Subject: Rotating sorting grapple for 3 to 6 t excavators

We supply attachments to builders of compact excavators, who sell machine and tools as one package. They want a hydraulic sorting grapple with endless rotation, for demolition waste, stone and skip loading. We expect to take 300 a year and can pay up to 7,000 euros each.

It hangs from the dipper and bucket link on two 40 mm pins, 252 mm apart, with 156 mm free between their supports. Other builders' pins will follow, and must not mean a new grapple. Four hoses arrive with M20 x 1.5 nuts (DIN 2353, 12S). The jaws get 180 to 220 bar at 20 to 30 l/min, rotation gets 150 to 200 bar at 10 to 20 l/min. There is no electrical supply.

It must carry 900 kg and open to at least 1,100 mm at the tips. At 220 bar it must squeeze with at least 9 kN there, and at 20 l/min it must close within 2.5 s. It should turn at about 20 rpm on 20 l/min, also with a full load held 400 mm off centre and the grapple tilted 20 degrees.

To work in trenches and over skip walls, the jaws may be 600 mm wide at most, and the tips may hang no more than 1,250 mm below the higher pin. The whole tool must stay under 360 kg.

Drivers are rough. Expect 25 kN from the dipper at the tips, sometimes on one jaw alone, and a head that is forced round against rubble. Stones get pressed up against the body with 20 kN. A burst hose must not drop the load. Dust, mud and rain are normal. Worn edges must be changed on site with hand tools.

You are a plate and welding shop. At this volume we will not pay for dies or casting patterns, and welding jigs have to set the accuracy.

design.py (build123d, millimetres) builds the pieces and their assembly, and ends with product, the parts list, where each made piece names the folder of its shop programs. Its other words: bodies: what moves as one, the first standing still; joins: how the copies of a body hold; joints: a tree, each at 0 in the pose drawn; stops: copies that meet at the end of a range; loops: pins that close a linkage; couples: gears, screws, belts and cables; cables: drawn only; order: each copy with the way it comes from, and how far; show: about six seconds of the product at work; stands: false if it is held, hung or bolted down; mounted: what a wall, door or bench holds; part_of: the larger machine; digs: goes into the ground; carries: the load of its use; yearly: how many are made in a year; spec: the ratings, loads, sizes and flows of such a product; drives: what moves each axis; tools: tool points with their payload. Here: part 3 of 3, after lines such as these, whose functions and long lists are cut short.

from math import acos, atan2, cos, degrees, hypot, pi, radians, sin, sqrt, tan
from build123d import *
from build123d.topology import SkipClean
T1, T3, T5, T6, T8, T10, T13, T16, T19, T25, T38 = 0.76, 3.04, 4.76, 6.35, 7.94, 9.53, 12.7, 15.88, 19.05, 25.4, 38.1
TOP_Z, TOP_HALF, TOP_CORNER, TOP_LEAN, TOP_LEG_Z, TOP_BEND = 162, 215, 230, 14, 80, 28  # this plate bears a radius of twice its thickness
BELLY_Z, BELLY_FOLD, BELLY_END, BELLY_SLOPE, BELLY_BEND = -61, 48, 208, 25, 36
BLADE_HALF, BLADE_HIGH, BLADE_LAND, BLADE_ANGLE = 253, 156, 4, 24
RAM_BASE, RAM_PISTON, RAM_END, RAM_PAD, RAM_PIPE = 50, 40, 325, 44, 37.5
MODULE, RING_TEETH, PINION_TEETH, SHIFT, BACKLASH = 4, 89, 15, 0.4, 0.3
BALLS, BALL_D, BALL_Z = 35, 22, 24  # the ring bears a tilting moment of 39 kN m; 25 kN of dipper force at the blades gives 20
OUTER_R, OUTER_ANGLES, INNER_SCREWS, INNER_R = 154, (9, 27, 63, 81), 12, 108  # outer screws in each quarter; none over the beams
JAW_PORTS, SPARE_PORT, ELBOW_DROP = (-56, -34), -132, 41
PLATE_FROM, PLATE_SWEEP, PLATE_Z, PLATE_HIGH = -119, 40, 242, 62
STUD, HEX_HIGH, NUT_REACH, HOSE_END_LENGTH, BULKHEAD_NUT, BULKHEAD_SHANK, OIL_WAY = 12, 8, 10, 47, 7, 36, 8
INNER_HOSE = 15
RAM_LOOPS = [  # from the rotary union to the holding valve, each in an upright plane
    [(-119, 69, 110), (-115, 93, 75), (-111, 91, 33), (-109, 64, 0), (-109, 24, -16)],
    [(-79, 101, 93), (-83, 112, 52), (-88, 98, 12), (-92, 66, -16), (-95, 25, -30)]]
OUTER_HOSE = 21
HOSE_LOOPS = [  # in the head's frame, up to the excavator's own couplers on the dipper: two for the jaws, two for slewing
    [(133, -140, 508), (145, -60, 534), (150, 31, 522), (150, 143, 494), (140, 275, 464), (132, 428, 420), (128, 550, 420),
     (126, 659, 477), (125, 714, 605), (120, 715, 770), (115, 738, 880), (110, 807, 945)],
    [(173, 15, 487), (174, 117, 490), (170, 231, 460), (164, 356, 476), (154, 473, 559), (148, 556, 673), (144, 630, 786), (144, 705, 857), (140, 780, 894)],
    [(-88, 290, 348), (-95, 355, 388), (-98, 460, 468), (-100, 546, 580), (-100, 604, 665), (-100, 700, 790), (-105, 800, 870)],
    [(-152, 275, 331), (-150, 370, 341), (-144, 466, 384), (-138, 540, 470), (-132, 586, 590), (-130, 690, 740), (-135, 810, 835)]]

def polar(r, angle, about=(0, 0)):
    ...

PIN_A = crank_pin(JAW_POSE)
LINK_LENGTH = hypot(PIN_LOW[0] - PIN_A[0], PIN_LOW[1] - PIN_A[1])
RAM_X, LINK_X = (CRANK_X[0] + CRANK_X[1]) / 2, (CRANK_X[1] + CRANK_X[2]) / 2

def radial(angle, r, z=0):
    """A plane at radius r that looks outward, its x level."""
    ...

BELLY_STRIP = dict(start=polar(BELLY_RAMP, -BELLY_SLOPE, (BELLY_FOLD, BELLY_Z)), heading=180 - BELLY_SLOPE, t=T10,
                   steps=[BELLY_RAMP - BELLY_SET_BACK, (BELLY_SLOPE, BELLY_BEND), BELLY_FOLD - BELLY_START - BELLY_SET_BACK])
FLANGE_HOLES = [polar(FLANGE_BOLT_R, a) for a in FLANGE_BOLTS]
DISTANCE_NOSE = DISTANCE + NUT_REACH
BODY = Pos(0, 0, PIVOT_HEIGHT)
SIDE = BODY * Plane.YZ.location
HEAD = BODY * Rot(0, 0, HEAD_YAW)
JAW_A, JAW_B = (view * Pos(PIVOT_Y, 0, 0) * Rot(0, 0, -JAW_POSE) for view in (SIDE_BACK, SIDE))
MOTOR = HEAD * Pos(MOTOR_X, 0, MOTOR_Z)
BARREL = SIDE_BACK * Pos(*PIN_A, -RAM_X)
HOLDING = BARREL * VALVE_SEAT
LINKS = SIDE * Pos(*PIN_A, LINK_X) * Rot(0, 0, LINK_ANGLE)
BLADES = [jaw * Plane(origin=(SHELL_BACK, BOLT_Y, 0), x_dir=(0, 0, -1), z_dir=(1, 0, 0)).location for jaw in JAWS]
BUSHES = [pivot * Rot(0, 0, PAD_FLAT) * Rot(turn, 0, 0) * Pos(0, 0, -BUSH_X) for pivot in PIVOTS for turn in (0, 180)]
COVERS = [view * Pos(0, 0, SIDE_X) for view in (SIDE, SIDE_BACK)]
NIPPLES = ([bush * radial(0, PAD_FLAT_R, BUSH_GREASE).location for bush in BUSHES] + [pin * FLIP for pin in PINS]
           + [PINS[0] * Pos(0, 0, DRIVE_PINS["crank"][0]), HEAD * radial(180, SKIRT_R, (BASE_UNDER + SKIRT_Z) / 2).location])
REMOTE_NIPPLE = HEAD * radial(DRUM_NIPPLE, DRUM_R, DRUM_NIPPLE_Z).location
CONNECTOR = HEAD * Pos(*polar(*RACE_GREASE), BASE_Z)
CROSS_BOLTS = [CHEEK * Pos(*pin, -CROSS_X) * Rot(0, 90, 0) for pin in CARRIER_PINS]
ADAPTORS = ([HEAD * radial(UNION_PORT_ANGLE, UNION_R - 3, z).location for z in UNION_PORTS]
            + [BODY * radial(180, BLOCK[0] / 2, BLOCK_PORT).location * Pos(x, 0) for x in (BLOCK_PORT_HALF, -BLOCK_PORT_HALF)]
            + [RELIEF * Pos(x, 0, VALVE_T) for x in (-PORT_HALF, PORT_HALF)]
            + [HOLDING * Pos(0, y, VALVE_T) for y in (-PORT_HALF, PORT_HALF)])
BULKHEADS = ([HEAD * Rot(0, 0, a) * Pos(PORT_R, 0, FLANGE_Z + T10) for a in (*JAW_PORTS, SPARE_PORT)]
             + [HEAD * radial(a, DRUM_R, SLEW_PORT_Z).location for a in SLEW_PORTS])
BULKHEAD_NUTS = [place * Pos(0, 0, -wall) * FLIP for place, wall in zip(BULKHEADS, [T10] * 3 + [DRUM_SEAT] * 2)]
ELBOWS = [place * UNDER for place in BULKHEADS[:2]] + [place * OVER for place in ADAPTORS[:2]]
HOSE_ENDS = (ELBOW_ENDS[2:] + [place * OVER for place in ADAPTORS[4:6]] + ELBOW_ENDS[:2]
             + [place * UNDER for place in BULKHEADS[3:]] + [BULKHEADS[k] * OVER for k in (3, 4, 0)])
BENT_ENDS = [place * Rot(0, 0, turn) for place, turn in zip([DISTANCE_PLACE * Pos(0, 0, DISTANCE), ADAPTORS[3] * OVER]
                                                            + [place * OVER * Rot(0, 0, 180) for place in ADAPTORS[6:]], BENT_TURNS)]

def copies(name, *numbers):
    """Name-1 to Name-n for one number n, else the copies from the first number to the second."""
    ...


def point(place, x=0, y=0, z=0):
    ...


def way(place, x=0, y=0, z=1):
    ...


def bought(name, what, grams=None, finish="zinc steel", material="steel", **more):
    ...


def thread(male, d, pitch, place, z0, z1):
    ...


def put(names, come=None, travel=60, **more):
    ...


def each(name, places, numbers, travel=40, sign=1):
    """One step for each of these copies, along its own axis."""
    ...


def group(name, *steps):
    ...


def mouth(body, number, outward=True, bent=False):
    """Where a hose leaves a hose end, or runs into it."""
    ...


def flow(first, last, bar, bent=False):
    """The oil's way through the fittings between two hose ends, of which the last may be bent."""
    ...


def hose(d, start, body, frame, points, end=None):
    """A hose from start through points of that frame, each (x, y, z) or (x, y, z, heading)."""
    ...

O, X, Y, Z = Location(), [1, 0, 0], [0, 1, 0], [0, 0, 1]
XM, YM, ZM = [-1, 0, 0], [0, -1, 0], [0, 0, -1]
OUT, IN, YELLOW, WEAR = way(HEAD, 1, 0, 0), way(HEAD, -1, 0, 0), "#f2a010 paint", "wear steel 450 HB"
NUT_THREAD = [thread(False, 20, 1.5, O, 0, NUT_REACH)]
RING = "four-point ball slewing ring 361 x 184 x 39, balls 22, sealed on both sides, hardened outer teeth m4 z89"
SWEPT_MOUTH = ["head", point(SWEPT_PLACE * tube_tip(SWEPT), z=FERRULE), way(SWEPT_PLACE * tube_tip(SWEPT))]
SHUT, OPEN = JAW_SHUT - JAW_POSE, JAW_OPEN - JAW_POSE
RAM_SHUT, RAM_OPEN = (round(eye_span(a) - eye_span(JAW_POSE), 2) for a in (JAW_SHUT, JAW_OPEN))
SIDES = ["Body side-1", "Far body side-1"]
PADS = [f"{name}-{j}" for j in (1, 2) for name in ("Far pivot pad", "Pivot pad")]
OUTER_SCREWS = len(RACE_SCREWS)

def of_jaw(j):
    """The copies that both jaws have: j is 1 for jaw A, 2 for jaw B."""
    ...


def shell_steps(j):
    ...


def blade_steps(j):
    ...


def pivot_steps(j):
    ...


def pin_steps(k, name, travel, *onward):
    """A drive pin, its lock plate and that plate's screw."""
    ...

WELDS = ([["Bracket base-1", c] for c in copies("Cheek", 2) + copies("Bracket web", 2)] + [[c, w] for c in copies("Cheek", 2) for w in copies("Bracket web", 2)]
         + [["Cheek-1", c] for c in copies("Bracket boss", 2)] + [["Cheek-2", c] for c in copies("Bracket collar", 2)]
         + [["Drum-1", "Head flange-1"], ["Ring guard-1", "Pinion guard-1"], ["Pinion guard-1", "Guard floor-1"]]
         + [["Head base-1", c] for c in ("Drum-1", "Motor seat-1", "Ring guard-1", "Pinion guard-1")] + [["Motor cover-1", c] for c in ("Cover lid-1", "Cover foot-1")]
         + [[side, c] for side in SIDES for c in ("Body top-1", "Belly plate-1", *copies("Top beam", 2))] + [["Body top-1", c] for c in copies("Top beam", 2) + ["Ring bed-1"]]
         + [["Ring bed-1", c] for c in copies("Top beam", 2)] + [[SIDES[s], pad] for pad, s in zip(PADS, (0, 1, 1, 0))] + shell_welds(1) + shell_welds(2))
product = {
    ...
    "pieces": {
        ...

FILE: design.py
        **bought("Ring seal", RING, 30, "black rubber", "rubber NBR"), **bought("Lower seal", RING, 20, "black rubber", "rubber NBR"),
        **bought("Pivot bush", "flanged bronze bush ISO 4379 F 40 x 50 x 40", 280, "bronze", "phosphor bronze"),  # its grease hole is drilled after pressing
        **bought("Pivot shim", "pack of steel shim washers 41 x 60, 3.5 thick", 41),
        **bought("Pin washer", "wide washer ISO 7093 M12, 13 x 37 x 3", 22),
        **bought("Link bush", "bronze bush ISO 4379 35 x 41 x 40", 120, "bronze", "phosphor bronze"),
        **bought("Adaptor", "straight stud adaptor DIN 2353 12S, M16 x 1.5", 50, threads=[thread(True, 16, 1.5, O, 0, -STUD), thread(True, 20, 1.5, O, HEX_HIGH, HEX_HIGH + STUD)]),
        **bought("Bulkhead", "straight bulkhead union DIN 2353 12S", 130, threads=[thread(True, 20, 1.5, O, 0, -BULKHEAD_SHANK), thread(True, 20, 1.5, O, HEX_HIGH, HEX_HIGH + STUD)]),
        **bought("Bulkhead nut", "bulkhead lock nut M20 x 1.5", 17, threads=[thread(False, 20, 1.5, O, 0, BULKHEAD_NUT)]),
        **bought("Swivel elbow", "swivel elbow DIN 2353 12S", 110, threads=NUT_THREAD + [thread(True, 20, 1.5, radial(0, 12, ELBOW_DROP).location, 0, STUD)]),
        **bought("Hose end", "crimped hose end DKOS 12S, straight", 85, threads=NUT_THREAD),
        **bought("Bent hose end", "crimped hose end DKOS 12S, 90 degrees", 105, threads=NUT_THREAD),
        **bought("Distance adaptor", "straight distance adaptor with swivel nut DIN 2353 12S", 90, threads=NUT_THREAD + [thread(True, 20, 1.5, O, DISTANCE_NOSE - STUD, DISTANCE_NOSE)]),
        **bought("Swept hose end", "crimped hose end DKOS 12S, swept", 150, threads=NUT_THREAD),
        **bought("Spare coupling", "blanked screw coupling 12S", 110, threads=NUT_THREAD),
        **bought("Dust cap", "screw-on dust cap M20 x 1.5 with tab", 5, "#b8203c plastic", "HDPE", threads=NUT_THREAD),
        **bought("Grease nipple", "grease nipple DIN 71412 A M10 x 1", 7, threads=[thread(True, 10, 1, O, 0, -4.5)]),
        **bought("Remote nipple", "bulkhead grease nipple M10 x 1 with a tail for 6 mm line", 12, threads=[thread(True, 10, 1, O, 0, -T8)]),
        **bought("Line connector", "grease line connector M10 x 1 for 6 mm line", 14, threads=[thread(True, 10, 1, O, 0, -8)]),
        **bought("Blade bolt", "countersunk socket screw ISO 10642 M16 x 55, class 10.9, zinc flake", 100, threads=[thread(True, 16, 2, O, -8.8, -55)]),
        **bought("Blade nut", "all-metal lock nut DIN 980 V M16, class 10", 33, threads=[thread(False, 16, 2, O, 0, 16)]),
        **bought("Flange nut", "nylon-insert lock nut ISO 7040 M12, full height, class 10", 17, threads=[thread(False, 12, 1.75, O, 0, 10.8)]),
        **bought("Cross nut", "nylon-insert lock nut ISO 7040 M10, full height, class 8", 11, threads=[thread(False, 10, 1.5, O, 0, 8.4)]),
        **{k: v for name in ("Flange screw", "Inner race screw")
           for k, v in bought(name, "socket cap screw ISO 4762 M12 x 50, class 10.9, zinc flake", 63, threads=[thread(True, 12, 1.75, O, -14, -50)]).items()},
        **bought("Outer race screw", "hexagon bolt ISO 4017 M12 x 55, class 10.9, zinc flake", 64, threads=[thread(True, 12, 1.75, O, 0, -55)]),
        # Screws in tapped holes go in with medium thread locker, which is not listed
        **{name: {"bought": size, "finish": "zinc steel"} for name, size in {
            "Long cross bolt": "ISO4017 M10x130", "Cross bolt": "ISO4017 M10x90", "Pin bolt": "ISO4017 M12x30", "Flange washer": "ISO7089 M12",
            "Foot screw": "ISO4017 M6x16", "Motor screw": "ISO4762 M12x35", "Valve screw": "ISO4762 M6x45", "End screw": "ISO10642 M8x20",
            "Dowel": "ISO2338 10x30", "Head dowel": "ISO2338 10x30", "Union screw": "ISO4762 M8x20",
            "Cover washer": "ISO7089 M10", "Cover screw": "ISO7380 M10x20", "Cap bolt": "ISO4017 M12x30", "Cap lock screw": "ISO4762 M6x12", "Cap dowel": "ISO2338 6x16",
            "Lock plate screw": "ISO4762 M8x20"}.items()},
    },
    "bodies": {
        "head": ["Head base-1"],
        "pinion": ["Motor shaft-1", "Pinion-1", "End washer-1", "End screw-1", "Bearing inner ring-1"],
        "body": ["Body top-1", *SIDES, "Belly plate-1", *copies("Top beam", 2), "Outer race-1", "Union spindle-1", *copies("Outer race screw", OUTER_SCREWS), "Ring bed-1", "Dowel-1",
                 *copies("Race washer", OUTER_SCREWS), *PADS, *[c for name in ("Pivot bush", "Grease nipple") for c in copies(name, 4)], *copies("Side cover", 2),
                 *copies("Cover washer", 8), *copies("Cover screw", 8), *copies("Adaptor", 3, 4), "Distance adaptor-1", *copies("Bent hose end", 2)],
        "jaw A": of_jaw(1) + ["Crank pin-1", "Lock plate-1", "Lock plate screw-1", "Grease nipple-5", "Grease nipple-8"],
        "jaw B": of_jaw(2) + ["Cylinder pin-1", "Link pin-1", *copies("Lock plate", 2, 3), *copies("Lock plate screw", 2, 3), *copies("Grease nipple", 6, 7)],
        "links": copies("Link", 2) + copies("Link bush", 2),
        "barrel": ["Cylinder barrel-1", "Holding valve-1", *copies("Valve screw", 5, 8), *copies("Adaptor", 7, 8), *copies("Bent hose end", 3, 4)],
        "rod": ["Cylinder rod-1"],
    },
    "joins": [[a, b, "weld"] for a, b in WELDS]
             + [[bush, pad, "press"] for bush, pad in zip(copies("Pivot bush", 4), PADS)] + [[bush, link, "press"] for bush in copies("Link bush", 2) for link in copies("Link", 2)]
             + [["Dowel-1", "Ring bed-1", "press"]] + [[dowel, "Inner race-1", "press"] for dowel in copies("Head dowel", 2)]
             + [[f"Cap dowel-{k}", f"Pivot pin-{(k + 1) // 2}", "press"] for k in (1, 2, 3, 4)]
             + [["Bearing inner ring-1", "Pinion-1", "press"], ["Type plate-1", "Drum-1", "glue"]],
    "joints": [
        {"name": "slew", "type": "hinge", "on": "head", "moves": "body", "at": point(BODY, z=TOP_Z + BALL_Z), "axis": Z},
        {"name": "pinion", "type": "hinge", "on": "head", "moves": "pinion", "at": point(MOTOR), "axis": Z},
        {"name": "jaw A", "type": "hinge", "on": "body", "moves": "jaw A", "at": point(JAW_A), "axis": X, "range": [OPEN, SHUT]},
        {"name": "jaw B", "type": "hinge", "on": "body", "moves": "jaw B", "at": point(JAW_B), "axis": XM},
        {"name": "links", "type": "hinge", "on": "jaw A", "moves": "links", "at": point(LINKS), "axis": X},
        {"name": "barrel", "type": "hinge", "on": "jaw B", "moves": "barrel", "at": point(BARREL), "axis": X},
        {"name": "ram", "type": "slide", "on": "barrel", "moves": "rod", "at": point(BARREL, RAM_END), "axis": YM, "range": [RAM_OPEN, RAM_SHUT]},
    ],
    "loops": [{"between": ["links", "jaw B"], "at": point(LINKS, LINK_LENGTH), "axis": X},
              {"between": ["rod", "jaw A"], "at": point(SIDE, *PIN_A, RAM_X), "axis": X}],
    "couples": [{"follows": "pinion", "drive": "slew", "ratio": -RING_TEETH / PINION_TEETH, "between": ["Pinion-1", "Outer race-1"]}],
    "stops": [{"joint": "jaw A", "at": SHUT, "between": ["Blade-1", "Blade-2"]}, {"joint": "jaw A", "at": OPEN, "between": ["Cylinder rod-1", "Cylinder barrel-1"]}],
    # Slew: the motor gives 300 N m steadily and 360 at the relief valve's 170 bar, through 89 : 15 at 97 %; 20 l/min.
    "drives": [{"joint": "slew", "by": ["Motor-1", "Motor shaft-1"], "rated": 1730, "peak": 2070, "speed": 120},
               {"joint": "jaw A", "by": ["Cylinder barrel-1", "Cylinder rod-1"], "rated": 8900, "peak": 10900, "speed": 46}],
    "tools": [{"on": f"Blade-{j}", "at": point(BLADES[j - 1], 0, -BLADE_HIGH / 2), "payload_kg": 450} for j in (1, 2)],
    "carries": [{"on": copies("Blade seat", 2), "newtons": 8830}],

    # The excavator supplies both circuits; there are no electrics, and its lock lever stops all flow.
    # Jaws, 180 to 220 bar, 20 to 30 l/min: two hoses, upright bulkheads, elbows, two hoses, two elbows, rotary union, two hoses, holding valve, cylinder.
    # Slew, 150 to 200 bar, 10 to 20 l/min: two hoses, bulkheads in the drum, two hoses, crossover relief valve, motor.
    # All are compact two-wire hose DN 8 for 280 bar, which bursts at 1,120 and bends to an inner radius of 45; outside it has a spiral guard.
    "cables": [
        hose(INNER_HOSE, mouth("head", 2), "head", HEAD, [(-129, -25, 290, 270), (-109, -73, 290, 315), (-61, -93, 290, 0), (28, -93, 290, 0)], mouth("head", 5, False)),
        hose(INNER_HOSE, mouth("head", 1), "head", HEAD, [(-129, -25, 256, 270), (-109, -73, 256, 315), (-61, -93, 256, 0), (10, -81, 270), (80, -70, 288)], mouth("head", 6, False)),
        hose(INNER_HOSE, mouth("head", 7), "head", HEAD, [(12, 40, 329)], mouth("head", 3, False)),
        hose(INNER_HOSE, mouth("head", 8), "head", HEAD, [(-22, 36, 329), (16, -6, 329)], mouth("head", 4, False)),
        *[hose(INNER_HOSE, mouth("body", k, bent=True), "body", BODY, loop, mouth("barrel", k + 2, False, bent=True)) for k, loop in enumerate(RAM_LOOPS, 1)],
        {"d": 6, "finish": "black plastic", "through": [["head", point(REMOTE_NIPPLE, z=-T8 - 8), way(REMOTE_NIPPLE, z=-1)],
                                                        ["head", point(HEAD, 68, -97, 274), way(HEAD, -1, -0.2, -0.5)],
                                                        ["head", point(HEAD, 0, -113, 260), way(HEAD, -1, 0, 0)], ["head", point(CONNECTOR, z=12), ZM]]},
        *[hose(OUTER_HOSE, start, "head", HEAD, loop) for start, loop in zip((mouth("head", 11), SWEPT_MOUTH, mouth("head", 9), mouth("head", 10)), HOSE_LOOPS)],
    ],
    "order": [
        put("Belly plate-1"), put("Body side-1", X), put("Far body side-1", XM), *[put(pad, way(place, z=-1), 60) for pad, place in zip(PADS, BUSHES)],
        group("top", put("Body top-1"), put("Ring bed-1", Z, 40), put(copies("Top beam", 2), ZM, 40)), put("@top", Z, 100),
        *each("Pivot bush", BUSHES, (1, 2, 3, 4), 50, -1), *each("Grease nipple", NIPPLES, (1, 2, 3, 4), 15),
        put("Dowel-1", Z, 40), put(["Outer race-1", "Inner race-1", "Ring seal-1", "Lower seal-1"], Z),
        *[put(copies(name, OUTER_SCREWS), path=[[0, 0, -125], [0, 450, 0]]) for name in ("Race washer", "Outer race screw")], put(copies("Head dowel", 2), Z, 30),
        group("head", put("Head base-1"), put("Motor seat-1", Z, 30), put("Drum-1", Z), put("Head flange-1", Z), put("Ring guard-1", ZM), put("Pinion guard-1", ZM),
              put("Guard floor-1", ZM, 30), put("Type plate-1", way(HEAD, *polar(1, PLATE_FROM + PLATE_SWEEP / 2), 0), 30),
              *each("Grease nipple", NIPPLES, [9], 15), put("Remote nipple-1", way(REMOTE_NIPPLE), 30)),
        put("@head", Z, 80), put(copies("Race washer", OUTER_SCREWS + 1, OUTER_SCREWS + INNER_SCREWS), Z, 150),
        put(copies("Inner race screw", INNER_SCREWS), Z, 170), put("Line connector-1", Z, 150),
        put(["Union housing-1", "Union spindle-1"], Z, 260), put(copies("Union screw", 4), Z, 160),
        *[put(f"{name}-{k}", path=[[17 * v for v in way(places[k - 1])], [0, 0, 160]])
          for pair in ((1, 3, 1), (2, 4, 2)) for name, places, k in zip(("Adaptor", "Swivel elbow", "Hose end"), (ADAPTORS, ELBOWS, HOSE_ENDS), pair)],
        *[put(name, path=[[-14, 0, 0], [0, 0, -85], [-220, 0, 0]]) for name in (*copies("Adaptor", 3, 4), "Distance adaptor-1", *copies("Bent hose end", 2))],
        group("pinion", put("Pinion-1"), put(["Bearing inner ring-1", "Bearing outer ring-1"], Z, 30)),
        group("motor", put(["Motor-1", "Motor shaft-1"]), put("@pinion", ZM), put("End washer-1", ZM, 30), put("End screw-1", ZM, 40),
              put("Relief valve-1", IN, 30), put(copies("Valve screw", 4), IN), *each("Adaptor", ADAPTORS, (5, 6), 20)),
        {"put": ["@motor"], "path": [[0, 0, 66], [240 * v for v in OUT]]}, put(copies("Motor washer", 2), Z, 160), put(copies("Motor screw", 2), Z, 160), *each("Hose end", HOSE_ENDS, (3, 4), 14),
        *each("Bulkhead", BULKHEADS, (1, 2, 3, 4, 5), 45), *each("Bulkhead nut", BULKHEAD_NUTS, (1, 2, 3, 4, 5), 35), *each("Swivel elbow", ELBOWS, (1, 2), 15),
        *[put(f"Hose end-{k}", path=[[reach * v for v in way(HOSE_ENDS[k - 1])], [0, 0, 110]]) for k, reach in ((5, 50), (6, 50), (7, 14), (8, 14))],
        put("Dust cap-1", ZM, 20), put("Spare coupling-1", Z, 20),
        group("links", put("Link-1"), put("Link-2", XM, 40), put(copies("Link bush", 2), X)),
        group("ram", put(["Cylinder barrel-1", "Cylinder rod-1"]), put("Holding valve-1", way(HOLDING), 30), put(copies("Valve screw", 5, 8), way(HOLDING)),
              *each("Adaptor", ADAPTORS, (7, 8), 20), *each("Bent hose end", BENT_ENDS, (3, 4), 20)),
        group("jaw B", *shell_steps(2), *blade_steps(2), put("@ram", YM, 120), *pin_steps(2, "Cylinder pin-1", 160), put("@links", YM, 120), *pin_steps(3, "Link pin-1", 170),
              *each("Grease nipple", NIPPLES, (6, 7), 15)),
        put("@jaw B", Y, 560), *pivot_steps(2),
        group("jaw A", *shell_steps(1), *blade_steps(1)), put("@jaw A", YM, 200), *pivot_steps(1),
        group("crank pin", put("Crank pin-1"), *each("Grease nipple", NIPPLES, (5, 8), 15)), *pin_steps(1, "@crank pin", 360, [-40, 0, 0], [0, 80, -40], [-150, 0, 0]),
        *each("Side cover", COVERS, (1, 2), 50), *[put(copies(name, 4 * k - 3, 4 * k), way(COVERS[k - 1]), 40) for k in (1, 2) for name in ("Cover washer", "Cover screw")],
        group("bracket", put("Bracket base-1"), put(copies("Bracket web", 2), Z), put(copies("Cheek", 2), Z), put(copies("Bracket boss", 2), OUT), put(copies("Bracket collar", 2), IN)),
        put("@bracket", Z, 100), put(copies("Flange screw", 12), Z),
        *[put(f"{name}-{k}", path=[[0, 0, -25], [150 * v for v in way(HEAD, *hole, 0)]]) for k, hole in enumerate(FLANGE_HOLES, 1) for name in ("Flange washer", "Flange nut")],
        group("hood", put("Motor cover-1"), put("Cover lid-1", Z, 30), put("Cover foot-1", OUT, 30)), put("@hood", OUT, 120), put(copies("Foot screw", 3), Z, 30),
        put(copies("Carrier pin", 2), IN, 280), put(["Pin flag-1", "Pin head-1"], OUT, 20), put(copies("Pin washer", 2), OUT, 20), put(copies("Pin bolt", 2), OUT, 40),
        put("Long cross bolt-1", way(CROSS_BOLTS[0]), 140), put("Cross bolt-1", way(CROSS_BOLTS[1]), 100), *each("Cross nut", CROSS_BOLTS, (1, 2), 70, -1),
        *each("Hose end", HOSE_ENDS, (9, 10, 11), 20), put("Swept hose end-1", Z, 20),
    ],
    "show": [{"move": {"jaw A": OPEN}, "seconds": 0.5}, {"move": {"jaw A": SHUT}, "seconds": 1.5}, {"move": {"slew": 180}, "seconds": 1.6},
             {"move": {"jaw A": OPEN}, "seconds": 1.2}, {"move": {"slew": 360, "jaw A": 0}, "seconds": 1.6}],
    "spec": {
        "grams": 335000,
        "loads": [{"on": f"Blade-{j}", "newtons": 11000, "way": way(BLADES[j - 1]), "at": point(BLADES[j - 1], 0, -BLADE_HIGH / 2)} for j in (1, 2)]
                 + [{"on": "Belly plate-1", "newtons": 20000, "way": Z, "at": point(SIDE, *polar(15, 180 - BELLY_SLOPE, BELLY_STRIP["start"]))},  # a block, gripped at 220 bar
                    {"in": "Cylinder barrel-1", "bar": 260}],
        "flows": [flow(11, 5, 220), flow(1, 1, 220, bent=True), flow(2, 2, 220, bent=True), flow(9, 7, 200), flow(10, 8, 200)],
    },
}
